Dear design office,

We run server halls for regional public authorities and are preparing a framework tender for self-driving inspection robots: on wheels, with a camera head that can be raised and lowered. They will patrol at night and send colour and thermal pictures of every cabinet. We expect to order 150 a year, at no more than €22,000 each, tooling included.

Our aisles are 1,200 mm wide and the cabinets 2.0 m high. From the middle of the aisle the robot must see everything from the lowest unit, 80 mm above the floor, to the top. Equipment between 1.45 and 1.70 m must be viewed level. Cable trays hang at 2,200 mm. The robot may be 500 mm wide, and must turn round in the aisle with 200 mm to spare on each side. It should travel at 1 m/s, and climb and hold on ramps of 1 in 12. Our lifting rules allow 75 kg.

We may change sensors later, so allow for a head of 3 kg. A charge must last 5 hours. The docks are already installed: two sprung plungers, 72 mm apart and 197 mm above the floor, reach 40 mm out of the dock's face, with an infrared beacon between them.

Staff work in the same aisles. The robot must stop before it hits anyone, and our safety officer will apply ISO 3691-4. A robot that has stopped or run flat must not block an aisle: one person must be able to push it away. Hot aisles reach 40 °C.

The tender also scores repair on site. Our technicians must reach the battery, the electronics and the lift's drive with ordinary hand tools.

Kind regards,
Head of Facilities, Regional Computing Service

**Design reasoning**

**Turning round between the racks**

The aisle settles the plan. I put two driven wheels on an axle under the middle of the base and steer by their difference in speed. The body is 446 mm wide and 620 long over the bumpers, and its corners sweep a radius of 336, which leaves 264 to each rack. With the axle 200 mm further back the far corners would sweep 513 and leave 87, so that layout is out.

The width also chooses the drive. The battery, 190 wide, lies between two chassis walls whose outer faces stand 103 mm from the middle. In a body at the full 500, about 76 mm would remain between wall and wheel. The swing arm takes 22 of that, and a motor with a planetary reducer in line with the wheel, typically 100 long or more, doesn't fit in the rest. I take 140 mm hub servos, rated at 8.5 N m each, with spring-applied brakes inside. At 820 degrees a second they give 1 m/s.

A tall robot on two wheels and one castor tips over the open corners, so I use four castors and spring the driven wheels. Each spring gives about 3.5 N/mm and is shortened by 24 mm, which is 84 N. It acts 167 mm behind the pivot and the wheel 125, so the tyre gets 112 N, and about 150 N with the unit's own weight. At a friction of 0.5 the two tyres pull 150 N. With the heavy head the robot weighs about 73 kg, and a ramp of 1 in 12 asks 73 × 9.81 × 0.083 = 59 N. That is 2.1 N m at each wheel.

Ballast helps against tipping, but the mass limit leaves little for it: without any, the robot weighs about 68 kg with the heavy head. Two steel plates of 190 x 190, each 9.5 thick, are screwed under the floor plate. They add 5.4 kg and raise the push that tips the robot by some 8 %. I keep the other weight low too. The 10 kg battery is long and flat, and lies on the floor plate with its middle 22 mm ahead of the axle. Steel stays mostly low, in the welded chassis. The tower frame is aluminium and the large covers are 3 mm ABS.

**Seeing the lowest unit**

A two-stage telescopic column would bring the camera lower and give a flatter view of the bottom units. It also needs a second guide and a second drive or cable. The price decides for one square tube that slides in a fixed tower, with 400 mm of stroke. The lenses then travel from about 1,316 to 1,716 mm. The rail has room for 600, but the higher the head, the smaller the push that tips the robot. So a rod 200 long hangs under the tower's head plate and carries the upper buffer. At the bottom the tilt axis stands 1,311 high and 520 from the cabinet, so the lowest unit lies atan(1,231/520) = 67 degrees down. I give the tilt 70 down and 45 up.

The whole head can't nod that far. Its housing is 196 mm long and stands 15 above the mast's cap, which it would touch before 20 degrees. So the housing only pans, and both cameras tilt on a small cradle close behind a 64 mm window of zinc sulphide, which passes visible and thermal light.

A belt could lift the mast, but if it broke the mast would fall. I use a 16 x 10 ball screw. Mast, pan unit and a 3 kg head weigh about 8.4 kg, or 82 N, and I size for 200 N: 200 × 0.010 / 2π = 0.32 N m, about 0.37 with losses. The NEMA 23 stepper holds 1.2 N m. A screw of this lead runs back under load, so a 1 N m brake sits on the motor's tail. The motor stands beside the screw, behind a rear hatch, and drives it through two equal gears.

Two blocks on a 15 mm rail guide the mast. A push of 50 N at the raised head makes 47 N m, or about 490 N on each block at their pitch of 96. The screw, 52 mm beside the mast's axis and 81 behind it, adds about 200 when it lifts 200 N. The blocks are rated at 11.4 kN. Four acetal pads at the tower's mouth, with 0.6 mm of play, catch a harder push.

Pan and tilt use the same NEMA 17 stepper of 0.26 N m with toothed belts. At 4 to 1, pan has 0.5 N m when running. A 3 kg head 200 mm long, with its weight 50 mm off axis, needs about 0.1 N m to reach 60 degrees a second in 0.2 s. The two pan bearings sit 20 mm apart; that weight puts about 75 N on each, and the push of 50 N, 75 mm above them, about 200 more. At 2.5 to 1, tilt has 0.32 N m, and cradle and cameras ask less than 0.05.

**Stopping for people**

From 1 m/s, at 1 m/s² after a delay of 0.1 s, the robot stops in 0.6 m. The laser scanner on the deck's nose guards 750 mm ahead, but only at some 470 above the floor. Astern it creeps at 0.1 m/s and relies on the bumper, a hollow rubber skin over a tape switch. Stop button, bumpers and scanner go to a safety relay. It brakes the wheels and the lift at once, and drops the contactor 1.2 s later.

Spring-applied brakes would block an aisle when the pack runs flat. A switch on the battery door therefore opens them from a reserve port that stays live.

**What 150 a year pays for**

Injection moulds for covers 590 mm long would weigh on every robot. The base shell and the deck are vacuum formed, so their walls lean and release from the tool. Skirt, tower shell and battery door are laser-cut ABS bent hot, which asks for single curves and one thickness. Small parts with bosses and aimed holes are sintered from nylon. Only the bumper gets a closed mould, because its closed outside and hollow back need one.

Chassis plates are laser cut, and tabs place them for welding. Milling is kept mostly for the parts that carry bearings, axles or dowels. The lift post is the datum of the lift: the rail's seat and both ends are milled, and dowels place the bearing plates on it.

**Leads and hands**

A drag chain with a bend radius of 45 takes power and network to the mast, and a slip ring of 12 ways passes them to the head, so pan never has to unwind. Each hub's lead runs forward along its arm to a tie, and the stroke only bends it.

I weld and coat the chassis first, then fit castors, wheel units and ballast from below, base electrics, skirt and bumpers. The lift is built on the bench with the tower frame round it and bolted on whole. Covers follow, then pan unit, head and battery. In service the battery slides out at the rear, the deck lid comes off after two screws and two plugs, and the tower's front lifts out once the tower's top is unscrewed and raised.

**Against the brief**

- Cabinet view: met, at the bottom narrowly. From the raised head the top lies atan(289/520) = 29 degrees up, within the tilt's 45. The line of sight clears the window to about 71 degrees down, so at 67 the lower part of the picture is cut. This is the price of one lift stage. Whether lamps can be read at so flat an angle is to be tested.
- Level view from 1.45 to 1.70 m: met, 1.32 to 1.72.
- Trays at 2,200: met, 1,750 on the upper buffer.
- Width: met, 446, or 500 with the wider base. Turning: met, 264 to spare, or about 255 with the wider base, whose corners sweep 345.
- 1 m/s: met by the drive's rating.
- Ramp: pull and brakes suffice on paper. With a heavy head at 1,916 and no ballast, the front castors would lift at an estimated 1.25 m/s², and the slope uses 0.8 of that. The shorter lift and the ballast raise the figure, but I don't count on it: the controller keeps to 0.4 on every ramp that its map marks. It also lowers the mast first and drives at 0.4 m/s at most: a stop then takes 0.04 + 0.4² / 0.8 = 0.24 m and 0.1 + 0.4 / 0.4 = 1.1 s, but from 1 m/s 1.35 m, past the scanner's 0.75, and 2.6 s, while the wheel brakes close with the contactor after 1.2. Astern it creeps there at 0.05 m/s: at 0.4 m/s² a stop from 0.1 would take 5 + 12.5 = 17.5 mm, past the 11 that the bumper gives, and from 0.05 it takes 2.5 + 3.1 = 5.6. To be tested.
- Mass: not shown. The estimate is 71 kg with the ballast, or about 73 with the heavy head too, which is too near the 75 allowed. The parts must be weighed, those of the wider base and the added scanners included, and the ballast cut by any excess.
- 3 kg head: met for lift and pan by the sums above. The tilt is sized only for the present cameras; for heavier ones its cradle and drive have to be worked out anew.
- 5 hours: 19 Ah × 48 V / 150 W = 6.1 h. The mean power is an estimate, to be tested.
- Dock: met. The strips are 72 apart and 197 high, with a receiver for the beacon between them, and lie 24 behind the bumper's face, which leaves the plungers 16 of their reach.
- Stopping before it hits anyone: ahead, missed for anyone lying down. The scanner looks over them, and over both test pieces of ISO 3691-4, one 400 high and one lying, 200 thick. A safety laser scanner must look ahead from below 200. For people on their feet, the stop of 0.6 m within 0.75 is to be tested. Astern, and at the rear corners in a turn, missed: the scanner can't see there, and the robot touches at up to 0.1 m/s before it stops. A safety laser scanner at each rear corner must stop it earlier; their fields and price have to be worked out. ISO 3691-4: to be assessed.
- Pushing it away: provided for, to be tested. With the pack removed the brakes would stay shut, so a small 48 V hand battery comes with the robot. It has the same socket as the reserve port, lies in the empty tray and takes the release switch's plug, which then hangs free. The brakes draw 0.5 A, so its 0.5 Ah last an hour.
- 40 °C: the head makes up to 19 W. At an estimated 5 m³/h its air leaves 12 K warmer. To be tested. How warm the computer, converter and battery get in tower and base has still to be worked out.
- Repair with hand tools: met by the layout for battery and electronics. The lift's drive lies behind the rear hatch, but its motor's outer screws stand right at the edge of the opening, so the room for a key is to be tested.
- €22,000: not costed; parts, labour and tooling have to be priced before release. The single-stage lift, formed covers and printed small parts serve it.

Two more weaknesses remain. A sideways push of 50 N at the fully raised head is enough to tip the robot. With the lenses at 1,916 and no ballast it would make 50 × 1.9 = 95 N m, against 68 × 9.81 × 0.14 = 93 N m over the castors. The shorter lift and the ballast turn that into 50 × 1.7 = 85 against 73 × 9.81 × 0.14 = 100, but only while the castors stand straight. With their trail of 23 turned inward, 73 × 9.81 × 0.117 = 84 N m are left. The far wheel's 15 mm of droop also lets the body lean first, which with the centre of mass at an estimated 0.4 m takes 73 × 9.81 × 0.4 × 15 / 292 = 15 N m of that. So standing firm against this push is missed, and the safety assessment must cover it. The base must grow to the allowed 500 with its castors 27 further out, which gives 73 × 9.81 × 0.144 = 103 N m, less 13 for the lean. Plates, skirt, bumpers and covers have to be worked out for that width, and the ballast must shrink by what they gain. A push test must then show that the rest is enough. And the castors are only 50 mm. From a standstill a 10 mm sill asks about 1.3 times the front castors' load of some 170 N, which is more than the tyres' 150 N. Raised thresholds need a wedge.

The model that follows doesn't yet have the low front scanner, the rear scanners or the wider base. I won't release it before they are in.

design.py (build123d, millimetres) builds the pieces and their assembly, and ends with product, the parts list, where each made piece names the folder of its shop programs. Its other words: bodies: what moves as one, the first standing still; joins: how the copies of a body hold; joints: a tree, each at 0 in the pose drawn; stops: copies that meet at the end of a range; couples: gears, screws, belts and cables; rolls: how it runs on the floor; springs: their two ends; cables: drawn only; order: each copy with the way it comes from, and how far; show: about six seconds of the product at work; along: threaded on before the wire is fixed; slings: cloth or cord fast to two bodies; yearly: how many are made in a year; spec: the ratings, loads, sizes and flows of such a product; drives: what moves each axis; tools: tool points with their payload; unit: two parts of one bought reducer or screw. Part 1 of 5:

FILE: design.py
"""Data centre inspection robot: a two-wheel base, a tower with a ball-screw lift, a mast and a pan-tilt camera head. Its front faces -y."""

import math
from functools import cache

from build123d import *


# ---- Stock and standard sizes
G16, G14, G11, PLATE_5, PLATE_6, PLATE_10 = 1.52, 1.9, 3.04, 4.76, 6.35, 9.53  # sheet gauges and plate
COVER = 3  # wall of the ABS covers
OVERLAY = 2  # acrylic trim
PITCH = {2.5: 0.45, 3: 0.5, 4: 0.7, 5: 0.8, 6: 1, 8: 1.25}
CLEAR = {2.5: 2.9, 3: 3.4, 4: 4.5, 5: 5.5, 6: 6.6}
SUNK = 2.24  # ISO 10642 head, in diameters
INSERT_D, INSERT_L = 5, 6  # heat-set insert M4
PCB = 1.6
TIGHT, UNDERSIZE, GLUE_GAP = 0.01, 0.02, 0.06  # a bearing's journal, k5; a hole that is pressed into; round a glued ring
DOWEL_D, DOWEL_L = 4, 16  # ISO 8734, half of it pressed in
DOWEL_PRESS, DOWEL_SLIP = DOWEL_D - UNDERSIZE, DOWEL_D + UNDERSIZE
UP, DOWN, RIGHT, LEFT, BACK, FRONT = (0, 0, 1), (0, 0, -1), (1, 0, 0), (-1, 0, 0), (0, 1, 0), (0, -1, 0)
LOW, HIGH = (Align.CENTER, Align.CENTER, Align.MIN), (Align.CENTER, Align.CENTER, Align.MAX)
SIDES = (1, -1)

# ---- Base skin
BASE_X, BASE_Y, BOW_R, CORNER_R = 220, 295, 630, 56  # half width and half length at the seam, the ends' bow, the corners
DECK_X, DECK_Y, DECK_CORNER_R, DECK_Z = 176, 260, 46, 440
SKIRT_Z, SKIRT_TOP, SHELL_Z = 36, 175.5, 180.5
SHELL_TOP, SHELL_WALL, EDGE_R = 433, 3, 5
STEP_Y, STEP_Z, STEP_DRAFT = -56, 373, 2  # the shell's nose is stepped down under the deck's apron
DECK_GAP, DECK_RIM_Z = 1, 433.5
BASE_LEAN = math.degrees(math.atan2(BASE_Y - DECK_Y, DECK_Z - SHELL_Z))
DECK_SEAM, DECK_LID_SCREWS = 0.5, [(0, -75), (0, -145)]  # the deck's nose lifts off over the base electrics
SERVICE_Z, SERVICE_H, SERVICE_R, SERVICE_GAP, SERVICE_SCREW_Z = 52, 158, 6, 0.6, (68, 194)  # rear hatch to the lift drive, up the slope from the seam
FINGER_NOTCH = 26  # in the hatch's lower edge
SHELL_WINDOW, SHELL_WINDOW_Y = (290, 452, 20), 2
SHELL_SCREWS = [(s * 155, y) for s in SIDES for y in (0, 185)]
DECK_WINDOW = (203, 234, 8)
RECESS_FOOT, RECESS_TOP, RECESS_Z, RECESS_R = 86, 64, 215, 8  # half widths, top and corners of the sensor recess
EYE_D, EYE_HOLE, EYE_Z, EYE_ANGLES = 16, 16.5, 197, (-12.3, -10, 10, 12.3)
REAR_EYE_ANGLES = (-11, 11)
STRIP_Z, STRIP_H, STRIP_ANGLE, LAMP_ANGLES = 156, 10, 12, (12.4, 54)
LAMP_BOARD, LAMP_HOLES, LAMP_ANGLE, LAMP_DEPTH = (56, 16), 48, 28, 19
BUMPER_Z, BUMPER_TOP, BUMPER_EDGES = 27, 76, (8, 6)  # its lower and upper edge are round
BUMPER_X, BUMPER_Y, BUMPER_BOW_R, BUMPER_CORNER_R = 223, 310, 570, 64  # nearly flush along the sides
BUMPER_FOOT_Y, BUMPER_TOP_Y, BUMPER_END_R = 164, 196, 20  # its ends slant
GROOVE, GROOVE_PITCH, GROOVE_DEPTH = (32, 5), 15, 1  # three run beside each end
EDGE_SWITCH_Z, EDGE_SWITCH_H, EDGE_SWITCH_T = 45, 15, 3
BUMPER_WALL, BUMPER_LIP = 2.5, 6  # a hollow skin, glued by two lips; its rib trips the edge switch within 1, then folds, and ahead or astern it gives 11 or more before anything hard meets the obstacle
BAND_Z, BAND_TOP, BAND_END_Y, BUMPER_IN = 31, 73, 198, 8  # the steel band lies this far behind the skirt's face
BUMPER_SCREWS = [(-191, -206), (-98, -248), (0, -248), (98, -248), (191, -206)]
DROP_SENSOR, DROP_PITCH = (26, 8, 5), 18
DROP_ANGLE, DROP_SPREAD, DROP_DIP, DROP_DEPTH, DROP_PORT = 10.4, 16, 30, 12, 5  # the near pair looks out of the dark strip at the wheel tracks, 360 ahead of the castors
REAR_POD_ANGLE, REAR_POD_Z = 14.4, 126  # the rear pair looks out over the bumper, 175 beyond the castors however they stand
FAR_POD_ANGLE, FAR_POD_Z = 8, 416  # the far pair looks out of the deck's apron, 725 ahead of the castors
POD_DIP, POD_DEPTH, POD_FLANGE, POD_PLUGS, POD_PLAY = 40, 14, (34, 30, 2.5), [(0, 12), (-12, 3)], 0.3  # a plug round the port and a peg under it place each pod
HATCH_ANGLE, HATCH_SCREW_ANGLE, HATCH_SCREW_Z = 12, 11.2, (94, 158)  # battery door
CONTACT, CONTACT_X, CONTACT_HOLES, CONTACT_PLAY = (44, 15.875, 12.7), 36, 24, 0.6  # charging strips, in a rear recess like the front one
CONTACT_FRONT, CONTACT_FACE, CONTACT_BACK = 286, 282, 268  # the strips lie behind the pressed bumper's face; the dock's sprung plungers reach over it
CONTACT_SEAT, CONTACT_SHELF, CONTACT_FEET = CONTACT_FRONT - CONTACT[2], (128, 18, 5), [(s * 54, -258) for s in SIDES]
DOCK_EYE_D = 12
SWITCH_Z, SWITCH_D, SWITCH_ANGLES = 126, 20, (0, -4)  # main switch and brake release
SKIRT_SCREWS, SKIRT_LEDGE = [(s * 212.5, y) for s in SIDES for y in (-180, 0, 180)], 6  # driven from below; their tips back the rim of the shell
SCANNER_Y, SCANNER_D, SCANNER_TOP, SCANNER_PCD, SCANNER_WAY_D = -192, 50, 482, 36, 14

# ---- Chassis
CASTOR_H, CASTOR_D, CASTOR_TRAIL, CASTOR_HOLES, CASTOR_PLATE = 70, 50, 23, 48, 2
CASTORS = [(s * x, y) for x, y in ((148, -200), (140, 218)) for s in SIDES]  # the rear pair stands as far back as it can swivel
FLOOR_Z, MID_Z, TOP_Z = CASTOR_H, 176.5, SHELL_TOP - SHELL_WALL - PLATE_6  # undersides of the three tiers
FLOOR_TOP, MID_TOP, TOP_TOP = FLOOR_Z + PLATE_6, MID_Z + G11, TOP_Z + PLATE_6
WALL_X, WALL_FRONT, WALL_REAR, WALL_FLANGE = 100, -200, 218, 128
FLOOR_X, FLOOR_Y, WHEEL_NOTCH = 200, 262, (WALL_X + 4, 78)  # the notch ends at the wall, clear of the hub's lead at full droop
WALL_H, WALL_TABS, TAB_L, TAB_PLAY = MID_Z - FLOOR_TOP, (-140, 130), 40, 0.5
EAR_X = 117  # the battery's screws
HUB_LEAD_D, TIE_Y, TIE_PITCH, TIE_HOLE = 5.5, -75, 8.4, 5  # each hub's lead is tied to its wall
BATTERY_W, BATTERY_L, BATTERY_H = 190, 480, 76  # long and flat, so that its weight lies ahead of the axle
TRAY_W, TRAY_STUDS = 197, [(s * 82, y) for s in SIDES for y in (-150, 195)]
TRAY_FRONT, TRAY_REAR, TRAY_H, TRAY_LEAD, TRAY_LEAD_ANGLE = -240, 260, 24, 10, 25
BALLAST, BALLAST_SCREWS = 190, [(s * 82, y) for s in SIDES for y in (-82, 82)]  # square plates, between the leads of the hubs
COLUMN_D, COLUMNS = 19, [(s * x, y) for x, y in ((140, -28), (100, 230)) for s in SIDES]
CORNER_WAYS = [(s * x, y) for x, y in ((142, -244), (150, 120)) for s in SIDES]  # cable holes in the mid plate
FLOOR_WAYS = [CORNER_WAYS[1], (-116, 168)]
HUB_WAYS, BATTERY_WAYS, GROMMET_D = [(s * 116, 0) for s in SIDES], [(s * 82, 252) for s in SIDES], 16
TOWER_WAYS, TOWER_WAY_D = [(-52, 22), (52, 22), (-58, 212)], 25

# ---- Drive wheels and suspension
WHEEL_D, WHEEL_W, WHEEL_X = 140, 45, 175
AXLE_D, AXLE_FLATS, AXLE_BORE, AXLE_END = 16, 12, 7.5, 126  # hub servo's axle
ARM_X, ARM_W, ARM_R, ARM_TAIL, HEEL = 139, 22, 12, 55, (26, 14)
PIVOT_Y, PIVOT_Z, PIN_D, BUSH_D = -125, 42, 10, 12  # the pivot lies low, so that the wheel's pull hardly lifts the body
CAP_SCREWS, CAP_L = 30, 44
FORK_GAP, FORK_LUG, FORK_L, FORK_BASE, FORK_HOLES = 24.4, (12, 26), 54, 11, 40
FORK_W = FORK_GAP + 2 * FORK_LUG[0]
SPRING_Y, SPRING_D, SPRING_WIRE, SPRING_COILS, SPRING_FREE = 42, 21, 2.2, 10, 94  # with its own weight each wheel presses with 150 N; the castors keep the rest
SPRING_Z, SPRING_L = PIVOT_Z + ARM_R, 70
PEG_D, PEG_FLATS, PEG_FLATS_H, PEG_NOSE_D, PEG_NOSE_L, PEG_L = 22, 19, 12, 14, 41, MID_Z - SPRING_Z - SPRING_L
ARM_DROOP, ARM_BUMP = -6.8, 7  # degrees, 15 mm each way at the wheel

# ---- Tower skin
TOWER_Y, TOWER_Z, TOWER_H, TOWER_R = 109, 466, 638, 34
SHELL_SEAT = 4  # the skin stands this deep in the grooves of collar and top
TOWER_FOOT, TOWER_HEAD = (118, 133), (111, 127)  # half width, half depth
TOWER_SIDE_LEAN, TOWER_LEAN = (math.degrees(math.atan2(foot - head, TOWER_H)) for foot, head in zip(TOWER_FOOT, TOWER_HEAD))
TOWER_TOP = TOWER_Z + TOWER_H - SHELL_SEAT
SEAM_Y, SEAM_GAP, SEAM_STRIP = -85, 0.3, (16, 590)  # the front comes off over the electronics
TONGUE_W, FLARE_R, FLARE_END = 114, 34, 77
RING_RISE, RING_D, RING_BORE = 324, 96, 82
RING_BOARD_D, RING_HOLES, RING_DEPTH = 104, 56, 10
BADGE_Y, BADGE_Z, BADGE_H, BADGE_END = 80, 928, 52, 70
LID_H, MOUTH, MOUTH_H, SHELL_PLAY = 10, 108, 20, 1
LID_SCREWS = [(s * 86, y) for s in SIDES for y in (40, 182)]
COLLAR_SCREWS, COLLAR_EAR = [(s * 107, y) for s in SIDES for y in (60, 160)], 3
DOOR_X, DOOR_H, DOOR_R, DOOR_SCREW_X, DOOR_SCREW_Z, DOOR_RAIL = 64, 590, 4, 58, (49, 319, 589), (24, 580, 8)
STOP_AT, RESET_AT, SPEAKER_AT, AIR_AT, INLET_AT = (37, 504), (37, 556), (0, 404), (0, 224), (0, 74)  # on the rear door
FAN_AT, EXHAUST_AT = (0, 14), (-26, 574)  # one fan blows up the electronics, the other out of the right side
FAN_BORE, FAN_HOLES, FAN_T, SPEAKER_HOLES = 57, 50, 25, 56
STAY_D, STAY_L = 31, 18  # backs the door beside the stop button

# ---- Tower frame and lift
POST, POSTS = 20, [(s * 88, y) for y in (12, 210) for s in SIDES]
HEAD_PLATE_Z, POST_HOLE_Z = 1085, (500, 750, 1000)
PANEL_Y, PANEL_Z, PANEL_H, PANEL_X, PANEL_T, PANEL_BEND = 52, 460, 590, 78, PLATE_5, 7.5
PANEL_TIES = [(y, z) for y in (14, 30) for z in (550, 670, 790)]
MAST, MAST_R, MAST_WALL, MAST_Y, MAST_TOP, MAST_Z = 95.25, 8, 3, 106, 1430, 505  # square tube 3 3/4 inch
LIFT_DOWN, LIFT_UP, OVERRUN, LEAD = 200, 200, 5, 10  # on the lower buffer, cap and head still leave 105 for a hand on the tower
CARRIAGE_Y, CARRIAGE_T, CARRIAGE_H, CARRIAGE_X = MAST_Y + MAST / 2, 12.5, 160, (-42, 77)
MAST_SCREWS, MAST_DOWELS = [(s * 30, z) for s in SIDES for z in (12, CARRIAGE_H - 12)], [(0, z) for z in (28, CARRIAGE_H - 28)]
DOWEL_SLOT = 2  # between the centres of the mast's slot: the lower dowel places the mast, the upper one only holds it upright
NUT_PLATE_SCREWS = [(s * 30, CARRIAGE_H / 2) for s in SIDES]
RAIL_W, RAIL_H, RAIL_L, RAIL_PITCH, RAIL_Z, RAIL_SEAT = 15, 28, 780, 60, 685, 9.7  # profile rail 15
RAIL_HOLES = [RAIL_Z + k * RAIL_PITCH for k in range(-6, 7)]
BLOCK_Z, BLOCK_W, BLOCK_HOLES, BLOCK_RIB = (32, CARRIAGE_H - 32), 34, 26, (5, 3)
SPINE_Y, SPINE_W, SPINE_T, SPINE_Z, SPINE_SCREWS = CARRIAGE_Y + CARRIAGE_T + RAIL_H, 44.45, 19.05, 285, 18
SPINE_RIB, SPINE_DOWEL_PITCH = 3.175, 35
ANGLE_LEG, ANGLE_HOLE, ANGLE_SCREWS = 31.75, 20, 26
LIMIT_Z, LIMIT_HOLES = (MAST_Z - LIFT_DOWN - 2, MAST_Z + CARRIAGE_H + LIFT_UP + 2), 9  # they trip 2 past the stroke, 3 before the buffers
BUFFERS = [(-10, 161), (33, 163)]  # lower, upper
LIFT_STOP_D, LIFT_STOP_L = 12, 200  # ends the lift early, against tipping
NUT_D, NUT_PCD, NUT_BLOCK_Z, NUT_BLOCK, NUT_SCREWS, NUT_SCREW_Z = 28, 38, 45, (50, 42, 35), 39, 26
NUT_PLAY = 0.5  # the ball nut finds its own place before its screws are tightened
SCREW_X, SCREW_Y = 52, CARRIAGE_Y + CARRIAGE_T + NUT_BLOCK[1] / 2  # ball screw 16 x 10
GEAR_M, GEAR_TEETH, GEAR_W, GEAR_HUB, GEAR_BORE, GEAR_Z, GEAR_ANGLE = 1.5, 40, 9, 20, 8, 242, -20
KEY, KEY_L, KEY_Z, KEYWAY_SHAFT, KEYWAY_HUB = 2, 10, 6, 1.2, 1  # DIN 6885 A 2 x 2; its middle above the shaft's end
MOTOR_X = SCREW_X + GEAR_M * GEAR_TEETH * math.cos(math.radians(GEAR_ANGLE))
MOTOR_Y = SCREW_Y + GEAR_M * GEAR_TEETH * math.sin(math.radians(GEAR_ANGLE))
CASE_Z, MOTOR_Z, CASE_STEP_X = 266, 272, 78
CASE_OUTLINE = [(-25, 150), (40, 150), (80, 130), (145, 130), (145, 200), (84, 222), (-25, 222)]
CASE_SCREWS = [(11, 180), (138, 137)]
FOOT_BEARING, FOOT_CAP_PCD = (12, 28, 8), 38  # angular contact 7001, back to back
FOOT_PROUD = 0.3  # the pair stands out of its seat, so that the cap clamps the outer rings and not the case
FOOT_Z = SPINE_Z + FOOT_PROUD
TOP_BEARING = (10, 22, 6)  # 6900
NEMA23, NEMA17 = dict(side=56.4, long=56, holes=47.14, pilot=38.1, shaft=8, out=30), dict(side=42.3, long=34, holes=31, pilot=22, shaft=5, out=24)
BRAKE_H, BRAKE_PCD, ENCODER_H, ENCODER_HOLES = 29, 48, 16, 32
PAD, PAD_HOLES, PAD_HOLE_D, PAD_PLAY, WASHER_T = (50, 16, 10), 32, 5.5, 0.6, 0.8  # the rail guides the mast; the pads only catch a push, and the wide holes let their play be set
CHAIN_X, CHAIN_Y, CHAIN_R, CHAIN_LOOP_Z, CHAIN_END_Z, MAST_WAY_Z = -68, 90, 45, 480, 600, 660

# ---- Pan unit, below the top of the mast cap
CAP, CAP_T, CAP_DEPTH, CAP_ARM, CAP_PLAY = 100, 8, 30, 40, 0.6
CAP_Z = MAST_TOP + CAP_T
CAP_FIXING, CAP_FIXING_Z = 24, -19
PAN_BEARING, PAN_LIP, PAN_RETAINER_PCD = (25, 37, 7), 3, 46  # 6805
NECK_D, NECK_H, NECK_TOP, NECK_PILOT, NECK_PCD, PAN_BORE = 32, 9, 14.5, 18, 25, 14
PAN_TAIL, PAN_FLAT, PAN_STEP_Z, PAN_END_Z = 20, 9.5, -38, -60
PAN_RING_H = 6
SLIP_D, SLIP_L, SLIP_ROTOR, SLIP_HOLES, SLIP_SOCKET_R, SLIP_ANGLE, SLIP_PILOT = 12.5, 26, (8, 10), 24, 12, 45, 8  # capsule slip ring in the pan shaft
PAN_WAY_D = 10  # bushed cable hole in the motor plate
PAN_SPACER, PAN_SPACER_D, PAN_SPACER_BORE, PAN_SPACERS = 35, 9.5, 4.3, [(36, 10), (-36, 10), (-10, -36)]
SPIGOT_D, SPIGOT_L, SPIGOT_LEAD, SPIGOT_PLAY = 6, 2.5, 0.3, 0.03  # the spacers' spigots keep the plate, with slip ring and encoder reader, on the pan axis
PAN_WASHER = (4.3, 12, 1.6)  # DIN 7349: thick, so that it spans a spigot's hole
DRIVER_WAY_D = 6.5  # the pan motor's screws are reached through the cap
PAN_READER_ANGLE, PAN_READER_R, READER_HOLES = 125, 30, 10
BELT_PITCH, PAN_TEETH, TILT_TEETH, SMALL_TEETH, PAN_BELT, TILT_BELT = 2, 64, 40, 16, 75, 150  # GT2
BELT_PLAY = 2  # each motor slides this far in slots, to tighten its belt
PULLEY_L, PULLEY_HUB, PULLEY_MID = 15, 6, 10.5
PAN_BELT_ANGLE = -45
TILT_UP, TILT_DOWN = 45, 70  # from the middle of a 1200 aisle, with the lift down, the foot of a cabinet lies 69 degrees down; the window passes from 48 up to 71 down

# ---- Head, about its middle
HEAD_Z, HEAD_W, HEAD_H, HEAD_R, HEAD_WALL, HEAD_FRONT, HEAD_REAR = 1496, 98, 86, 22, 2.5, -80, 97
HEAD_SPLIT, VENT_H, VENT_END, HEAD_SEAM_H, HEAD_SEAM_DEPTH = 17, 6, 20, 2, 1
BEZEL_W, BEZEL_H, BEZEL_R, BEZEL_FRONT, BEZEL_L, BEZEL_WALL = 104, 98, 28, -99, 30, 4
BEZEL_BLEND, BEZEL_RIM = 10, (102, 92, 25)  # its back runs down toward the housing
WINDOW, WINDOW_T, WINDOW_Z, PORT_X, PORT_Z, PORT_D = (64, 64), 2, 11, 14, -30, 12
WINDOW_PLAY, WINDOW_BED, WINDOW_PAD = 0.6, 0.5, 6  # the window lies flush on four dry pads; a bed of silicone between them holds it and lets the warm bezel grow
MOUNT, MOUNT_Y, MOUNT_TAPER, MOUNT_SCREWS = (44, 66, 6), 4, 3, [(sx * 14, sy * 21) for sx in SIDES for sy in SIDES]
HEAD_FLOOR = HEAD_WALL - HEAD_H / 2
BED_Z = HEAD_FLOOR + 4  # on pads, clear of the housing's round corners
BED_TOP, BED_W, BED_REAR, BED_WINGS = BED_Z + PLATE_5, 62, 68, (77, 62)
# The housing stands too close over the mast cap to nod, so both cameras tilt on a cradle right behind the window
TILT_Y, TILT_Z, TILT_BELT_ANGLE, TILT_BEARING = -80, 15, -9, (10, 19, 5)
DRIVE_X, IDLE_X, CHEEK_SCREWS, TILT_STOP_R = 21.5, -30, (-59, -27), 15  # the cheeks' inner faces
CHEEK_FRONT, CHEEK_REAR, CHEEK_TOP, CHEEK_VENT, CHEEK_VENT_D = -94.5, -21, 35, (-44, 8), 22
TILT_READER_SCREWS = [(TILT_Y + 20, TILT_Z + s * 8) for s in SIDES]
CLIP_Z, CLIP_REACH, CLIP_T, CAMERA_LEAD_D, LOOP_Z = 14, 7, 2, 2, -24  # a clip on each cheek holds the fixed end of a camera's service loop
CHEEKS_X = (DRIVE_X + PLATE_6 / 2, IDLE_X - PLATE_6 / 2)
CRADLE_D, CRADLE_ENDS, CRADLE_FLAT, SHELF_TOP, SHELF_FOOT = 30, (-43.5, 45), 6.3, 4.5, 10  # the lenses lie above the axis, so that they swing toward the window as they look down
CRADLE_SHOULDERS, CRADLE_BODY = (IDLE_X + 1, DRIVE_X - 1), (IDLE_X + 2, DRIVE_X - 2)
CRADLE_TAIL, CRADLE_STEP = 9.98, CRADLE_SHOULDERS[1] + TILT_BEARING[2] + 0.5  # beyond the drive side's bearing the journal is eased, so that the pulley slides on
CAMERA, CAMERA_X, THERMAL, THERMAL_X, CAMERA_T = 20, 6.5, 21, -14.5, 14
CAMERA_BACK, CAMERA_FEET = 10, [(s * 6, -2) for s in SIDES]  # each module's middle behind the axis; the threads in its underside
CRADLE_POCKET = (THERMAL_X - THERMAL / 2 - 0.3, CAMERA_X + CAMERA / 2 + 0.3)
BEZEL_SCREWS, HOOD_SCREWS = [(s * 12, -75) for s in SIDES], [(s * 36, 84) for s in SIDES]
TILT_PLATE_W, TILT_PLATE_FEET = 48, 16
CODER, CODER_Y, CODER_Z, CODER_HOLES = (48, 66, 12), 55, 30, (-24, 0)
HEAD_FAN, HEAD_FAN_T, HEAD_FAN_BORE, HEAD_FAN_HOLES, HEAD_FAN_Z, HEAD_GRILLE, HEAD_GRILLE_PITCH = 40, 10, 38, 32, -9, 3, 5

# ---- Bought electrics: length, width, height, and the place on the mid plate, the tower's panel or the rear door
UNITS = {"Converter": (110, 74, 32, (25, -66)), "Base controller": (140, 80, 30, (40, -147)), "Safety relay": (90, 45, 40, (-85, -207)),
         "Contactor": (46, 44, 58, (66, -212)), "Main fuse": (60, 26, 28, (136, -150)),
         "Computer": (106, 150, 48, (0, 700)), "Lift driver": (106, 70, 34, (0, 530)), "Network switch": (100, 60, 26, (0, 880)), "Router": (100, 64, 26, (0, 990)),
         "Air module": (64, 80, 18, AIR_AT)}
BASE_UNITS, TOWER_UNITS = list(UNITS)[:5], list(UNITS)[5:9]
UNIT_EAR, UNIT_FOOT, UNIT_TURNS = 6, 2, {"Main fuse": 90}  # every screw of the base electrics lies under the deck's lid, beside the scanner's bracket
POWER_BOARD, POWER_BOARD_AT, POWER_HOLES, POWER_SPACER = (120, 80), (-92, -120), (110, 70), 6  # it lies lengthwise
POWER_PLUGS = {"lift": (-42, 31), "network": (-21, 31), "computer": (0, 31), "head": (21, 31), "supply": (42, 31),
               "fan": (-44, -32), "exhaust": (-34, -32), "ring": (-23, -32), "right lamp": (-11, -32), "left lamp": (1, -32), "controller": (26, -32), "relay": (42, -32)}
LAMP_PLUG, RING_PLUG = (0, 0), (0, 10)
DEPTH_CAMERA, DEPTH_Y, DEPTH_HOLES, SENSOR_SCREWS = (90, 25, 25), -268, 45, [(s * 60, -256) for s in SIDES]


# ---- Shared features

def on(at, way, x_way=None):
    """A place whose z axis points along way."""
    return Plane(origin=at, x_dir=x_way, z_dir=way).location


def polar(r, angle, at=(0, 0)):
    return at[0] + r * math.cos(math.radians(angle)), at[1] + r * math.sin(math.radians(angle))


def ring_of(pcd, count, start=0, at=(0, 0)):
    return [polar(pcd / 2, start + k * 360 / count, at) for k in range(count)]


def square_of(x, y=None, at=(0, 0)):
    return [(at[0] + sx * x / 2, at[1] + sy * (y or x) / 2) for sx in SIDES for sy in SIDES]


def pair_of(pitch, at=(0, 0)):
    return [(at[0] + s * pitch / 2, at[1]) for s in SIDES]


def raised(points, z):
    return [(x, y, z) for x, y in points]


def core_of(d):
    return round(d - PITCH[d], 1)


def tapped(d, depth):
    """A blind thread with its deeper core hole."""
    Hole(d / 2, depth)
    Hole(core_of(d) / 2, depth + 3 * PITCH[d])


def dowel_seat():
    """Blind, and reamed past the pin's end."""
    depth, drill = DOWEL_L / 2 + 2, DOWEL_D - 0.2
    add(turned((0, 0), (DOWEL_PRESS, 0), (DOWEL_PRESS, -depth), (drill, -depth), (drill, -depth - 0.5), (0, -depth - 0.5 - 0.18 * drill)), mode=Mode.SUBTRACT)


def bearing_seat(d, depth):
    """A bore with a lead-in."""
    CounterSinkHole(d / 2, d / 2 + 0.5, depth, counter_sink_angle=90)


def round_holes(points, d):
    with Locations(*points):
        Circle(d / 2, mode=Mode.SUBTRACT)


def turned(*profile):
    """A solid of revolution about z, from (diameter, z) points."""
    with BuildPart() as solid:
        with BuildSketch(Plane.XZ):
            with BuildLine():
                Polyline(*[(d / 2, z) for d, z in profile], close=True)
            make_face()
        revolve(axis=Axis.Z)
    return solid.part


def sleeve(bore, d, length):
    with BuildPart() as tube:
        Cylinder(d / 2, length, align=LOW)
        Hole(bore / 2)
    return tube.part


def unit_holes(name):
    return ring_of(UNITS[name][0] + 2 * UNIT_EAR, 2, UNIT_TURNS.get(name, 0), UNITS[name][3])


def belt_span(teeth, big_teeth):
    """Distance between the pulleys for a belt of so many teeth."""
    big, small, span = big_teeth * BELT_PITCH / math.tau, SMALL_TEETH * BELT_PITCH / math.tau, 40
    for _ in range(30):
        a = math.asin((big - small) / span)
        span = (teeth * BELT_PITCH - big * (math.pi + 2 * a) - small * (math.pi - 2 * a)) / (2 * math.cos(a))
    return span


PAN_MOTOR = polar(belt_span(PAN_BELT, PAN_TEETH), PAN_BELT_ANGLE)
PAN_MOTOR_SCREWS = [p for p in square_of(NEMA17["holes"], at=PAN_MOTOR) if math.hypot(*p) > PAN_RETAINER_PCD / 2]  # the fourth would lie under the pulley
TILT_MOTOR = polar(belt_span(TILT_BELT, TILT_TEETH), TILT_BELT_ANGLE, (TILT_Y, TILT_Z))
TILT_STOP = polar(TILT_STOP_R, 90 + (TILT_DOWN - TILT_UP) / 2, (TILT_Y, TILT_Z))
PAN_READER_SCREWS = [polar(s * READER_HOLES / 2, PAN_READER_ANGLE + 90, polar(PAN_READER_R, PAN_READER_ANGLE)) for s in SIDES]
PAN_READER_WAY = polar(17.5, PAN_READER_ANGLE - 90, polar(PAN_READER_R, PAN_READER_ANGLE))
DRIVER_HOLES = [(s * NEMA17["holes"] / 2, s * NEMA17["holes"] / 2) for s in SIDES]
PAD_SCREWS = [polar(s * PAD_HOLES / 2, a + 90, polar(MAST / 2 + PAD_PLAY + PAD[1] / 2, a, (0, MAST_Y))) for a in (0, 90, 180, 270) for s in SIDES]
SPINE_ENDS = pair_of(SPINE_SCREWS, (0, SPINE_Y + SPINE_T / 2))
SPINE_DOWELS = pair_of(SPINE_DOWEL_PITCH, (0, SPINE_Y + SPINE_T / 2))
FORK_SCREWS = [p for s in SIDES for p in square_of(FORK_W - FORK_LUG[0], FORK_HOLES, (s * ARM_X, PIVOT_Y))]
POWER_SCREWS = square_of(*POWER_HOLES[::-1], POWER_BOARD_AT)
SLIP_SCREWS = ring_of(SLIP_HOLES, 2, SLIP_ANGLE)
CORNER_X = BASE_X - CORNER_R
CORNER_ANGLE = math.degrees(math.asin(CORNER_X / (BOW_R - CORNER_R)))  # where the bow runs into the corner


def bowed(x, y, bow, corner):
    """Straight sides, bowed ends, round corners."""
    with BuildSketch() as outline:
        Rectangle(2 * x, 2 * y + 10)
        for end in SIDES:
            with Locations((0, end * (y - bow))):
                Circle(bow, mode=Mode.INTERSECT)
        fillet([v for v in outline.vertices() if abs(abs(v.X) - x) < 1e-6], corner)
    return outline.sketch


def plan(inset=0, z=SHELL_Z):
    """The base's outline at a height."""
    up = (z - SHELL_Z) / (DECK_Z - SHELL_Z)
    x, y, r = (a + (b - a) * up - inset for a, b in ((BASE_X, DECK_X), (BASE_Y, DECK_Y), (CORNER_R, DECK_CORNER_R)))
    return bowed(x, y, BOW_R - inset, r)


def on_skirt(angle, inset=0):
    """The point of the skirt whose normal is turned by angle from straight ahead toward +x."""
    if abs(angle) <= CORNER_ANGLE:
        return polar(BOW_R - inset, angle - 90, (0, BOW_R - BASE_Y))
    return polar(CORNER_R - inset, angle - 90, on_skirt(math.copysign(CORNER_ANGLE, angle), CORNER_R))


def skirt_place(angle, z, inset=0):
    return on((*on_skirt(angle, inset), z), (*polar(1, angle - 90), 0), (*polar(1, angle), 0))


def band(outer, inner, z, height, angles=None):
    """A wall that follows the skirt between two insets; with angles, only the stretch between them, with square ends."""
    with BuildPart() as wall:
        with BuildSketch(Plane.XY.offset(z)):
            add(plan(outer))
            add(plan(inner), mode=Mode.SUBTRACT)
            if angles:
                a, b = angles
                mid = (a + b) / 2
                Polygon(on_skirt(a, 25), on_skirt(a, -30), on_skirt(mid, -60), on_skirt(b, -30), on_skirt(b, 25), on_skirt(mid, 45), align=None, mode=Mode.INTERSECT)
        extrude(amount=height)
    return wall.part


def inlay(outer, angles):
    """What fills a slot of the skirt; its ends are parallel, so that it is pushed in from behind."""
    middle = skirt_place(sum(angles) / 2, 0)
    low, high = ((middle.inverse() * Pos(on_skirt(a, COVER))).position.X for a in angles)
    with BuildPart() as piece:
        add(band(outer, COVER, 0.3 - STRIP_H / 2, STRIP_H - 0.6, angles))
        with Locations(middle * Pos((low + high) / 2, 0)):
            Box(high - low - 0.6, STRIP_H, BASE_Y, mode=Mode.INTERSECT)
    return piece.part


@cache
def base_cone(wall, bottom, top):
    """The leaning body of the base, a wall's thickness inside the skin."""
    inset = wall * math.hypot(1, (BASE_X - DECK_X) / (DECK_Z - SHELL_Z))
    with BuildPart() as cone:
        loft([Pos(0, 0, z) * plan(inset, z) for z in (bottom, top)])
    return cone.part


REAR = Rot(0, 0, 180)
SERVICE = REAR * Location((0, -BASE_Y, SHELL_Z), (-BASE_LEAN, 0, 0)) * Pos(0, BASE_Y + 0.1, 0)  # the skirt's front bow, laid on the shell's rear


def eye_place(angle, z=EYE_Z):
    """On the leaning front of the shell or the deck's apron."""
    lean = (BASE_Y - DECK_Y) / (DECK_Z - SHELL_Z)
    x, y = on_skirt(angle)
    return on((x, y + lean * (z - SHELL_Z), z), (*polar(1, angle - 90), lean * math.cos(math.radians(angle))), (*polar(1, angle), 0))


EYES = [eye_place(a) for a in EYE_ANGLES] + [REAR * eye_place(a) for a in REAR_EYE_ANGLES]
REAR_PODS, FAR_PODS = [REAR * skirt_place(-s * REAR_POD_ANGLE, REAR_POD_Z) for s in SIDES], [eye_place(s * FAR_POD_ANGLE, FAR_POD_Z) for s in SIDES]


def pod_holes(pods):
    for y, d in POD_PLUGS:
        with Locations(*[pod * Pos(0, y) for pod in pods]):
            Hole(d / 2, 2 * COVER)


@cache
def tower_body(inset):
    """The tower's tapered prism, from its foot."""
    with BuildPart() as prism:
        for plane, k, mode in ((Plane.XZ, 0, Mode.ADD), (Plane.YZ, 1, Mode.INTERSECT)):
            foot, head = TOWER_FOOT[k] - inset, TOWER_HEAD[k] - inset
            with BuildSketch(plane):
                Polygon((-foot, 0), (foot, 0), (head, TOWER_H), (-head, TOWER_H), align=None)
            extrude(amount=TOWER_H / 2, both=True, mode=mode)
        fillet([e for e in prism.edges() if e.length > TOWER_H - 1], TOWER_R - inset)
    return prism.part


def tower_ring(half, out):
    with BuildSketch() as outline:
        RectangleRounded(2 * (half[0] + out), 2 * (half[1] + out), TOWER_R + out)
    return outline.sketch


TOWER = Location((0, TOWER_Y, TOWER_Z))
TOWER_FACE = Location((0, -TOWER_FOOT[1], 0), (90 - TOWER_LEAN, 0, 0))  # the front's outside, from the tower's foot
TOWER_BACK = REAR * TOWER_FACE
TOWER_SIDES = [Rot(0, 0, s * 90) * Location((0, -TOWER_FOOT[0], 0), (90 - TOWER_SIDE_LEAN, 0, 0)) for s in SIDES]


# ---- Chassis: floor plate, two walls and mid plate are tabbed together and MIG welded

def tab_slots(weld_gap=0):
    """Their inner sides place the walls."""
    with Locations(*[(s * (WALL_X + (G11 + weld_gap) / 2), y) for s in SIDES for y in WALL_TABS]):
        Rectangle(G11 + TAB_PLAY + weld_gap, TAB_L + TAB_PLAY, mode=Mode.SUBTRACT)


def make_floor_plate():
    with BuildPart() as plate:
        with BuildSketch() as flat:
            x, y = WHEEL_NOTCH
            half = [(144, -FLOOR_Y), (FLOOR_X, -214), (FLOOR_X, -y), (x, -y), (x, y), (FLOOR_X, y), (FLOOR_X, 232), (168, 250), (124, FLOOR_Y)]  # the skirt's pods pass the rear corners
            Polygon(*half, *[(-x, y) for x, y in half[::-1]], align=None)
            fillet(flat.vertices(), 5)
            with Locations((0, -85), (0, 105)):
                RectangleRounded(130, 160, 20, mode=Mode.SUBTRACT)
            tab_slots(weld_gap=1.5)
            round_holes([p for c in CASTORS for p in square_of(CASTOR_HOLES, at=c)] + FORK_SCREWS + BALLAST_SCREWS, 6)
            round_holes([(x, s * y) for x, y in BUMPER_SCREWS for s in SIDES], 5)
            round_holes(TRAY_STUDS, CLEAR[4])
            round_holes(COLUMNS[2:], 13)  # a driver reaches the rear columns' screws
            round_holes(FLOOR_WAYS, GROMMET_D)
        extrude(amount=PLATE_6)
    return plate.part


def make_ballast_plate():
    """Two lie under the floor plate, on the same screws."""
    with BuildPart() as plate:
        with BuildSketch():
            RectangleRounded(BALLAST, BALLAST, 10)
            round_holes(BALLAST_SCREWS, CLEAR[6])
        extrude(amount=PLATE_10)
    return plate.part


def make_side_wall():
    """Alike at top and bottom, so that it serves both sides; its flange takes the battery's ear."""
    with BuildPart() as wall:
        with BuildSketch() as section:
            Polygon((WALL_X, WALL_FRONT), (WALL_X + G11, WALL_FRONT), (WALL_X + G11, WALL_REAR - G11), (WALL_FLANGE, WALL_REAR - G11), (WALL_FLANGE, WALL_REAR), (WALL_X, WALL_REAR), align=None)
            fillet(section.vertices().sort_by_distance((WALL_X + G11, WALL_REAR - G11))[0], G11)
            fillet(section.vertices().sort_by_distance((WALL_X, WALL_REAR))[0], 2 * G11)
        extrude(amount=WALL_H / 2, both=True)
        with Locations(*[(WALL_X + G11 / 2, y, 0) for y in WALL_TABS]):
            Box(G11, TAB_L, WALL_H + 5)
        with Locations(on((EAR_X, WALL_REAR, 0), BACK)):
            Hole(CLEAR[5] / 2, G11)
        with Locations(*[on((WALL_X, TIE_Y + s * TIE_PITCH / 2, 0), LEFT) for s in SIDES]):
            Hole(TIE_HOLE / 2, G11)
    return wall.part


def make_mid_plate():
    """Its edge is the dark line between skirt and shell."""
    with BuildPart() as plate:
        with BuildSketch():
            add(plan(1))
            with Locations((0, 150)):
                RectangleRounded(150, 110, 20, mode=Mode.SUBTRACT)
            tab_slots()
            round_holes(COLUMNS + [(s * ARM_X, SPRING_Y) for s in SIDES], CLEAR[6])
            round_holes(SKIRT_SCREWS + [(x, -y) for x, y in CONTACT_FEET], 4)
            round_holes([p for name in BASE_UNITS for p in unit_holes(name)] + SENSOR_SCREWS + POWER_SCREWS, 3)
            round_holes(CORNER_WAYS + HUB_WAYS + BATTERY_WAYS, GROMMET_D)
        extrude(amount=G11)
    return plate.part


def tray_tab(width):
    """A stretch of the tray's sheet that runs on along y and turns away from the pack."""
    straight = 4
    start = lambda r: polar(r, 90 - TRAY_LEAD_ANGLE, (straight, -G16))
    end = lambda r: polar(TRAY_LEAD, -TRAY_LEAD_ANGLE, start(r))
    with BuildPart() as tab:
        with BuildSketch(Plane.YZ):
            with BuildLine():
                Polyline((straight, G16), (0, G16), (0, 0), (straight, 0))
                RadiusArc((straight, 0), start(G16), G16)
                Polyline(start(G16), end(G16), end(2 * G16), start(2 * G16))
                RadiusArc((straight, G16), start(2 * G16), 2 * G16)
            make_face()
        extrude(amount=width / 2, both=True)
    return tab.part


def make_battery_tray():
    """Reaches out to the bumper, where a turned-down lip and flared sides lead the pack in."""
    with BuildPart() as tray:
        with BuildSketch(Plane.XZ.offset(-TRAY_REAR)) as section:
            Rectangle(TRAY_W, TRAY_H, align=(Align.CENTER, Align.MIN))
            fillet(section.vertices().group_by(Axis.Y)[0], 2 * G16)
            with Locations((0, G16)):
                RectangleRounded(TRAY_W - 2 * G16, 2 * TRAY_H, G16, align=(Align.CENTER, Align.MIN), mode=Mode.SUBTRACT)
        extrude(amount=TRAY_REAR - TRAY_FRONT)
        with Locations((0, TRAY_REAR, 0)):
            add(tray_tab(TRAY_W - 12))
        with Locations(*[Location((s * TRAY_W / 2, TRAY_REAR, TRAY_H - 9), (0, -s * 90, 0)) for s in SIDES]):
            add(tray_tab(18))
        with Locations(*TRAY_STUDS):
            Hole(2)
    return tray.part


def make_column():
    length = TOP_Z - MID_TOP
    with BuildPart() as column:
        Cylinder(COLUMN_D / 2, length, align=LOW)
        chamfer(column.edges().filter_by(GeomType.CIRCLE), 0.5)
        with Locations(on((0, 0, 0), DOWN), (0, 0, length)):
            tapped(6, 16)
    return column.part


def make_top_plate():
    """The tower's floor; its nose carries the laser scanner."""
    with BuildPart() as plate:
        with BuildSketch() as flat:
            with Locations((0, 97.5)):
                RectangleRounded(330, 285, 40)
            with Locations((0, SCANNER_Y / 2)):
                SlotCenterToCenter(-SCANNER_Y, SCANNER_D + 4, rotation=90)
            fillet([v for v in flat.vertices() if abs(v.X) < 30 and v.Y > SCANNER_Y + 1], 20)
            with BuildSketch(mode=Mode.SUBTRACT) as window:  # mast, carriage, nut block, lift post and drag chain pass here
                Polygon((-86, 55), (52, 55), (52, 149), (80, 149), (80, SPINE_Y + SPINE_T + 0.5), (-40, SPINE_Y + SPINE_T + 0.5), (-40, 194), (-86, 194), align=None)
                fillet(window.vertices(), 3)
            round_holes(POSTS, CLEAR[5])
            round_holes(SHELL_SCREWS + COLLAR_SCREWS + DECK_LID_SCREWS + square_of(FAN_HOLES, at=FAN_AT), 4)
            round_holes([FAN_AT], FAN_BORE)
            round_holes(pair_of(ANGLE_SCREWS, (0, SPINE_Y + SPINE_T + ANGLE_HOLE)), 5)
            round_holes(ring_of(SCANNER_PCD, 3, 90, (0, SCANNER_Y)), CLEAR[3])
            round_holes([(0, SCANNER_Y)], SCANNER_WAY_D)
            round_holes(TOWER_WAYS, TOWER_WAY_D)
        extrude(amount=PLATE_6)
        with Locations(*raised(COLUMNS, PLATE_6)):
            CounterSinkHole(CLEAR[6] / 2, SUNK * 3, counter_sink_angle=90)
    return plate.part


# ---- Suspension, about the pivot

AXLE_Y, AXLE_Z, AXLE_SEAT = -PIVOT_Y, WHEEL_D / 2 - PIVOT_Z, AXLE_D + 0.1
LUG_Z = AXLE_Z + AXLE_FLATS / 2 - 0.5  # the cap bears on the axle's upper flat, clear of the lugs


def make_swing_arm():
    """Its heel, ahead of the pivot, meets the fork's base as the droop stop."""
    tail, ahead, behind = ARM_TAIL - PIVOT_Y, AXLE_Y - CAP_L / 2, AXLE_Y + CAP_L / 2
    with BuildPart() as arm:
        with BuildSketch(Plane.YZ) as side:
            Polygon((-HEEL[0], HEEL[1]), (-HEEL[0], 3), (-8, -ARM_R), (10, -ARM_R), (ahead, -3), (tail, -3), (tail, ARM_R), (behind, ARM_R), (behind, LUG_Z), (ahead, LUG_Z), (ahead, ARM_R), (0, ARM_R), align=None)
            fillet([v for v in side.vertices() if abs(v.X - AXLE_Y) < CAP_L and abs(v.Y - ARM_R) < 1], 7)
            with Locations((AXLE_Y, AXLE_Z)):
                Rectangle(AXLE_SEAT, AXLE_FLATS, mode=Mode.SUBTRACT)  # seat of the hub's axle
        extrude(amount=ARM_W / 2, both=True)
        with Locations(*[on((s * ARM_W / 2, 0, 0), (s, 0, 0)) for s in SIDES]):
            bearing_seat(BUSH_D, ARM_W)
        with Locations(*[(0, AXLE_Y + s * CAP_SCREWS / 2, LUG_Z) for s in SIDES]):
            tapped(6, 14)
        with Locations((0, SPRING_Y - PIVOT_Y, ARM_R)):
            Hole(4)
    return arm.part


def make_axle_cap():
    with BuildPart() as cap:
        with BuildSketch():
            RectangleRounded(ARM_W, CAP_L + 4, 3)
            round_holes([(0, s * CAP_SCREWS / 2) for s in SIDES], CLEAR[6])
        extrude(amount=PLATE_10)
    return cap.part


FORK_EYE = FLOOR_Z - PIVOT_Z
FORK_H = FORK_EYE + ARM_R


def make_pivot_fork():
    """Hangs under the floor plate; origin on that face, with the lugs along z. The pin enters from +x."""
    with BuildPart() as fork:
        with BuildSketch():
            RectangleRounded(FORK_W, FORK_L, 3)
            round_holes(square_of(FORK_W - FORK_LUG[0], FORK_HOLES), CLEAR[6])
        extrude(amount=FORK_BASE)
        with Locations(*pair_of(FORK_W - FORK_LUG[0])):
            Box(*FORK_LUG, FORK_H, align=LOW)
        chamfer([e for e in fork.edges().filter_by(Axis.Y).group_by(Axis.Z)[-1] if abs(e.center().X) < FORK_GAP / 2 + 1], 1)
        with Locations(on((FORK_W / 2, 0, FORK_EYE), RIGHT)):
            bearing_seat(PIN_D, FORK_W)
    return fork.part


PIN_FIT, PIN_HEAD, PIN_GROOVE = PIN_D - 0.03, 14, FORK_W + 0.1
PIN_END = PIN_GROOVE + 3.5


def make_pivot_pin():
    with BuildPart() as pin:
        add(turned((0, -3), (PIN_HEAD, -3), (PIN_HEAD, 0), (PIN_FIT, 0), (PIN_FIT, PIN_END - 0.8), (PIN_FIT - 1.6, PIN_END), (0, PIN_END)))
        with Locations((0, 0, PIN_GROOVE)):
            add(sleeve(9.6, PIN_HEAD, 1.1), mode=Mode.SUBTRACT)  # groove for circlip DIN 471 10 x 1
    return pin.part


def make_wheel_spring():
    return sleeve(SPRING_D - 2 * SPRING_WIRE, SPRING_D, SPRING_L)


def make_spring_peg():
    """Goes on before the wheel, held by its flats. Its shoulder seats the spring; its nose guides it, and is the bump stop."""
    tip = -PEG_L - PEG_NOSE_L
    with BuildPart() as peg:
        add(turned((0, 0), (PEG_D, 0), (PEG_D, -PEG_L), (PEG_NOSE_D, -PEG_L), (PEG_NOSE_D, tip + 1.5), (PEG_NOSE_D - 3, tip), (0, tip)))
        with Locations(*pair_of(PEG_FLATS + PEG_D)):
            Box(PEG_D, PEG_D, PEG_FLATS_H, align=HIGH, mode=Mode.SUBTRACT)
        tapped(6, 14)
    return peg.part


# ---- Bumpers, skirt and battery door

def bumper_room(gap):
    """All that lies ahead of the bumper's slanted ends and below its top."""
    slant = (BUMPER_TOP_Y - BUMPER_FOOT_Y) / (BUMPER_TOP - BUMPER_Z)
    with BuildPart() as room:
        with BuildSketch(Plane.YZ) as side:
            Polygon((-2 * BASE_Y, 0), (gap + slant * BUMPER_Z - BUMPER_FOOT_Y, 0), (gap * (1 - slant / 2) - BUMPER_TOP_Y, BUMPER_TOP + gap), (-2 * BASE_Y, BUMPER_TOP + gap), align=None)
            fillet(side.vertices().group_by(Axis.Y)[-1].sort_by(Axis.X)[-1], BUMPER_END_R + gap)
        extrude(amount=2 * BASE_X, both=True)
    return room.part


def bumper_plan(inset):
    return bowed(BUMPER_X - inset, BUMPER_Y - inset, BUMPER_BOW_R - inset, BUMPER_CORNER_R - inset)


def bumper_slab(inset):
    with BuildPart() as slab:
        extrude(Pos(0, 0, BUMPER_Z + inset) * bumper_plan(inset), amount=BUMPER_TOP - BUMPER_Z - 2 * inset)
        for end, r in zip((0, -1), BUMPER_EDGES):
            fillet(slab.edges().group_by(Axis.Z)[end], r - inset)
    return slab.part


def bumper_hollow():
    """Open toward the band between the two lips, and parted by the rib."""
    middle = EDGE_SWITCH_Z + EDGE_SWITCH_H / 2
    with BuildPart() as hollow:
        add(bumper_slab(BUMPER_WALL))
        for low, high in ((BUMPER_Z, BAND_Z + BUMPER_LIP), (BAND_TOP - BUMPER_LIP, BUMPER_TOP)):
            extrude(Pos(0, 0, low) * plan(BUMPER_IN - BUMPER_WALL), amount=high - low, mode=Mode.SUBTRACT)
        add(band(BASE_Y - BUMPER_Y, BUMPER_IN - EDGE_SWITCH_T, middle - BUMPER_WALL / 2, BUMPER_WALL), mode=Mode.SUBTRACT)
        add(bumper_room(-BUMPER_WALL), mode=Mode.INTERSECT)
    return hollow.part


def bumper_body():
    with BuildPart() as body:
        add(bumper_slab(0))
        with BuildPart(mode=Mode.SUBTRACT):
            with BuildSketch(Plane.YZ):
                with Locations(*[(-(BUMPER_FOOT_Y + BUMPER_TOP_Y) / 2 - k * GROOVE_PITCH, (BUMPER_Z + BUMPER_TOP) / 2 + 1) for k in (1, 2, 3)]):
                    SlotOverall(*GROOVE, rotation=math.degrees(math.atan2(BUMPER_TOP - BUMPER_Z, BUMPER_FOOT_Y - BUMPER_TOP_Y)))
            extrude(amount=2 * BASE_X, both=True)
            extrude(bumper_plan(GROOVE_DEPTH), amount=BUMPER_TOP, mode=Mode.SUBTRACT)
    return body.part


def make_bumper():
    with BuildPart() as bumper:
        add(bumper_body())
        extrude(plan(BUMPER_IN), amount=2 * BUMPER_TOP, mode=Mode.SUBTRACT)
        add(bumper_hollow(), mode=Mode.SUBTRACT)
        add(bumper_room(0), mode=Mode.INTERSECT)
    return bumper.part


def ahead_of(y):
    with Locations((0, y, 0)):
        Box(4 * BASE_X, 2 * BASE_Y, 4 * DECK_Z, align=(Align.CENTER, Align.MAX, Align.CENTER), mode=Mode.INTERSECT)

def make_bumper_band():
    with BuildPart() as strip:
        add(band(BUMPER_IN, BUMPER_IN + G14, BAND_Z, BAND_TOP - BAND_Z))
        ahead_of(-BAND_END_Y)
        with Locations(skirt_place(0, EDGE_SWITCH_Z + EDGE_SWITCH_H / 2, BUMPER_IN)):
            Hole(3, 2 * G14)  # the edge switch's lead
    return strip.part


def make_bumper_plate():
    """Backs the band from end to end."""
    with BuildPart() as plate:
        with BuildSketch():
            add(plan(BUMPER_IN + G14))
            half = [(107, -236), (107, -254), (164, -254), (182, -236), (182, -BAND_END_Y), (BASE_X, -BAND_END_Y), (BASE_X, -BASE_Y)]  # clear of grommet and castors
            Polygon(*half, *[(-x, y) for x, y in half[::-1]], align=None, mode=Mode.INTERSECT)
            round_holes(BUMPER_SCREWS, CLEAR[5])
        extrude(amount=G11)
    return plate.part


STRIP_FOOT = STRIP_Z - STRIP_H / 2
HATCH_Z = BUMPER_TOP + 1


def make_skirt():
    with BuildPart() as skirt:
        add(band(0, COVER, SKIRT_Z, SKIRT_TOP - SKIRT_Z))
        for turn in (0, 180):
            add(bumper_room(1), rotation=(0, 0, turn), mode=Mode.SUBTRACT)
        add(band(-1, 2 * COVER, 0, MID_Z, (-HATCH_ANGLE, HATCH_ANGLE)), rotation=(0, 0, 180), mode=Mode.SUBTRACT)
        for angles in ((-STRIP_ANGLE, STRIP_ANGLE), LAMP_ANGLES, (-LAMP_ANGLES[1], -LAMP_ANGLES[0])):
            add(band(-1, 2 * COVER, STRIP_FOOT, STRIP_H, angles), mode=Mode.SUBTRACT)
        pod_holes(REAR_PODS)
    return skirt.part


def make_skirt_block():
    reach = BASE_X - COVER - SKIRT_SCREWS[0][0]
    with BuildPart() as block:
        with BuildSketch(Plane.XZ):
            Polygon((reach, 0), (-7, 0), (-7, -9), (reach - 3, -20), (reach, -20), align=None)
        extrude(amount=20, both=True)
        with Locations((0, 0, -SKIRT_LEDGE)):  # room for the screw's head
            Box(20, 9, 20, align=HIGH, mode=Mode.SUBTRACT)
        Hole(CLEAR[4] / 2)
    return block.part


DROP_EYES = [on((*on_skirt(s * DROP_ANGLE, 0.5), -1), (*polar(1, s * DROP_SPREAD - 90), -math.tan(math.radians(DROP_DIP))), (*polar(1, s * DROP_SPREAD), 0)) * Pos(0, 0, -DROP_DEPTH) for s in SIDES]


def make_front_strip():
    """The dark bar between the corner lamps; its flange is glued behind the skirt, and two bosses aim the front drop sensors."""
    with BuildPart() as strip:
        with Locations(*DROP_EYES):
            Box(DROP_SENSOR[0] + 2, DROP_SENSOR[1] + 1, DROP_DEPTH, align=LOW)
        extrude(plan(COVER + 1), amount=STRIP_H, both=True, mode=Mode.INTERSECT)
        add(inlay(0.5, (-STRIP_ANGLE, STRIP_ANGLE)))
        add(band(COVER, COVER + 2, -STRIP_H, 2 * STRIP_H, (-STRIP_ANGLE, STRIP_ANGLE)))
        with Locations(*DROP_EYES):
            Hole(DROP_PORT / 2, 2 * DROP_DEPTH)
        with Locations(*[eye * on((x, y, 0), DOWN) for eye in DROP_EYES for x, y in pair_of(DROP_PITCH)]):
            Hole(1.15, 9)
    return strip.part


POD_EYE = Pos(0, 0, -COVER / 2) * Rot(POD_DIP, 0, 0) * Pos(0, 0, -POD_DEPTH)


def make_sensor_pod():
    """Glued behind a bowed wall, with z outward and y up; its boss aims a drop sensor at the floor."""
    with BuildPart() as pod:
        with Locations(POD_EYE):
            Box(DROP_SENSOR[0] + 2, DROP_SENSOR[1] + 1, POD_DEPTH + 2, align=LOW)
        with Locations((0, 0, -COVER)):
            Box(*POD_FLANGE, align=HIGH)
        with Locations((0, 0, -BOW_R)):
            Cylinder(BOW_R - COVER - GLUE_GAP, 2 * POD_FLANGE[1], rotation=(90, 0, 90), mode=Mode.INTERSECT)
        for y, d in POD_PLUGS:
            with Locations((0, y)):
                Cylinder((d - POD_PLAY) / 2, COVER + 1, align=HIGH)
        with Locations(POD_EYE):
            Hole(DROP_PORT / 2, 2 * POD_DEPTH)
        with Locations(*[POD_EYE * on((x, y, 0), DOWN) for x, y in pair_of(DROP_PITCH)]):
            Hole(1.15, 9)
    return pod.part


LAMP_SEAT = skirt_place(LAMP_ANGLE, 0, LAMP_DEPTH) * Pos(-10, 0, 0)  # the lamp board's top side


def make_corner_lens():
    with BuildPart() as lens:
        with Locations(*[LAMP_SEAT * Pos(p) for p in pair_of(LAMP_HOLES)]):
            Cylinder(3, LAMP_DEPTH, align=LOW)
        extrude(plan(COVER + 1), amount=STRIP_H, both=True, mode=Mode.INTERSECT)
        add(band(COVER, COVER + 2, -STRIP_H, 2 * STRIP_H, LAMP_ANGLES))
        add(inlay(0, LAMP_ANGLES))
        with Locations(*[LAMP_SEAT * Location(p, (180, 0, 0)) for p in raised(pair_of(LAMP_HOLES), 0)]):
            Hole(0.85, 6.5)
    return lens.part


def make_corner_board():
    with BuildPart() as board:
        with BuildSketch():
            Rectangle(*LAMP_BOARD)
            round_holes(pair_of(LAMP_HOLES), 2.4)
        extrude(amount=PCB)
    return board.part


HATCH_SCREWS = [(s * HATCH_SCREW_ANGLE, z) for s in SIDES for z in HATCH_SCREW_Z]


def make_battery_door():
    """Drawn at the front, like the bumper, and turned to the rear."""
    with BuildPart() as door:
        add(band(0, COVER, HATCH_Z, SKIRT_TOP - HATCH_Z, (0.05 - HATCH_ANGLE, HATCH_ANGLE - 0.05)))
        with Locations(*[skirt_place(*p, -1) for p in HATCH_SCREWS]):
            Hole(CLEAR[4] / 2, 2 * COVER)
        with Locations(*[skirt_place(a, SWITCH_Z, -1) for a in SWITCH_ANGLES]):
            Hole(SWITCH_D / 2, 2 * COVER)
    return door.part


SERVICE_SCREWS = [(s * HATCH_SCREW_ANGLE, z) for s in SIDES for z in SERVICE_SCREW_Z]


def make_service_hatch():
    """Bent on the battery door's form."""
    with BuildPart() as hatch:
        add(band(0, COVER, SERVICE_Z, SERVICE_H, (-HATCH_ANGLE, HATCH_ANGLE)))
        fillet([e for e in hatch.edges() if e.length < COVER + 0.1], SERVICE_R)
        with Locations(*[skirt_place(*p, -1) for p in SERVICE_SCREWS]):
            Hole(CLEAR[4] / 2, 2 * COVER)
        with Locations(skirt_place(0, SERVICE_Z, -1)):
            Hole(FINGER_NOTCH / 2, 2 * COVER)
    return hatch.part


def make_door_lug():
    with BuildPart() as lug:
        add(band(COVER, COVER + 8, -9, 18, (HATCH_SCREW_ANGLE - 0.55, HATCH_ANGLE + 1.3)))
        with Locations(skirt_place(HATCH_SCREW_ANGLE, 0)):
            Hole(INSERT_D / 2, 15)
    return lug.part


# ---- Base shell and deck

@cache
def shell_body(wall, bottom):
    """The stepped outside of the base shell; with a wall, the forming tool inside it."""
    top, ledge, step = SHELL_TOP - wall, STEP_Z - wall, STEP_Y + wall
    with BuildPart() as body:
        add(base_cone(wall, bottom, DECK_Z))
        with BuildSketch(Plane.YZ) as side:
            Polygon((-2 * BASE_Y, 0), (2 * BASE_Y, 0), (2 * BASE_Y, top), (step + STEP_DRAFT, top), (step, ledge), (-2 * BASE_Y, ledge), align=None)
            fillet(side.vertices().sort_by_distance((step, top))[0], 2 * EDGE_R - wall)
            fillet(side.vertices().sort_by_distance((step, ledge))[0], EDGE_R + 1 + wall)
        extrude(amount=2 * BASE_X, both=True, mode=Mode.INTERSECT)
        flanks = [f for f in body.faces() if f.bounding_box().min.Z < bottom + 1 < f.bounding_box().max.Z]
        fillet([e for f in flanks for e in f.edges() if e.bounding_box().min.Z > ledge - 1], EDGE_R - wall)
    return body.part


def recess_outline(inset=0):
    slope = (RECESS_FOOT - RECESS_TOP) / (RECESS_Z - SHELL_Z)
    foot, top = RECESS_FOOT + slope * (SHELL_Z - MID_TOP) - 1.2 * inset, RECESS_TOP - (1.2 - slope) * inset
    with BuildSketch() as outline:
        Polygon((-foot, MID_TOP), (foot, MID_TOP), (top, RECESS_Z - inset), (-top, RECESS_Z - inset), align=None)
        fillet(outline.vertices().group_by(Axis.Y)[-1], RECESS_R - inset)
    return outline.sketch


SERVICE_OPENING = (2 * (on_skirt(HATCH_ANGLE)[0] + SERVICE_GAP), SERVICE_H + 2 * SERVICE_GAP, SERVICE_R + SERVICE_GAP)
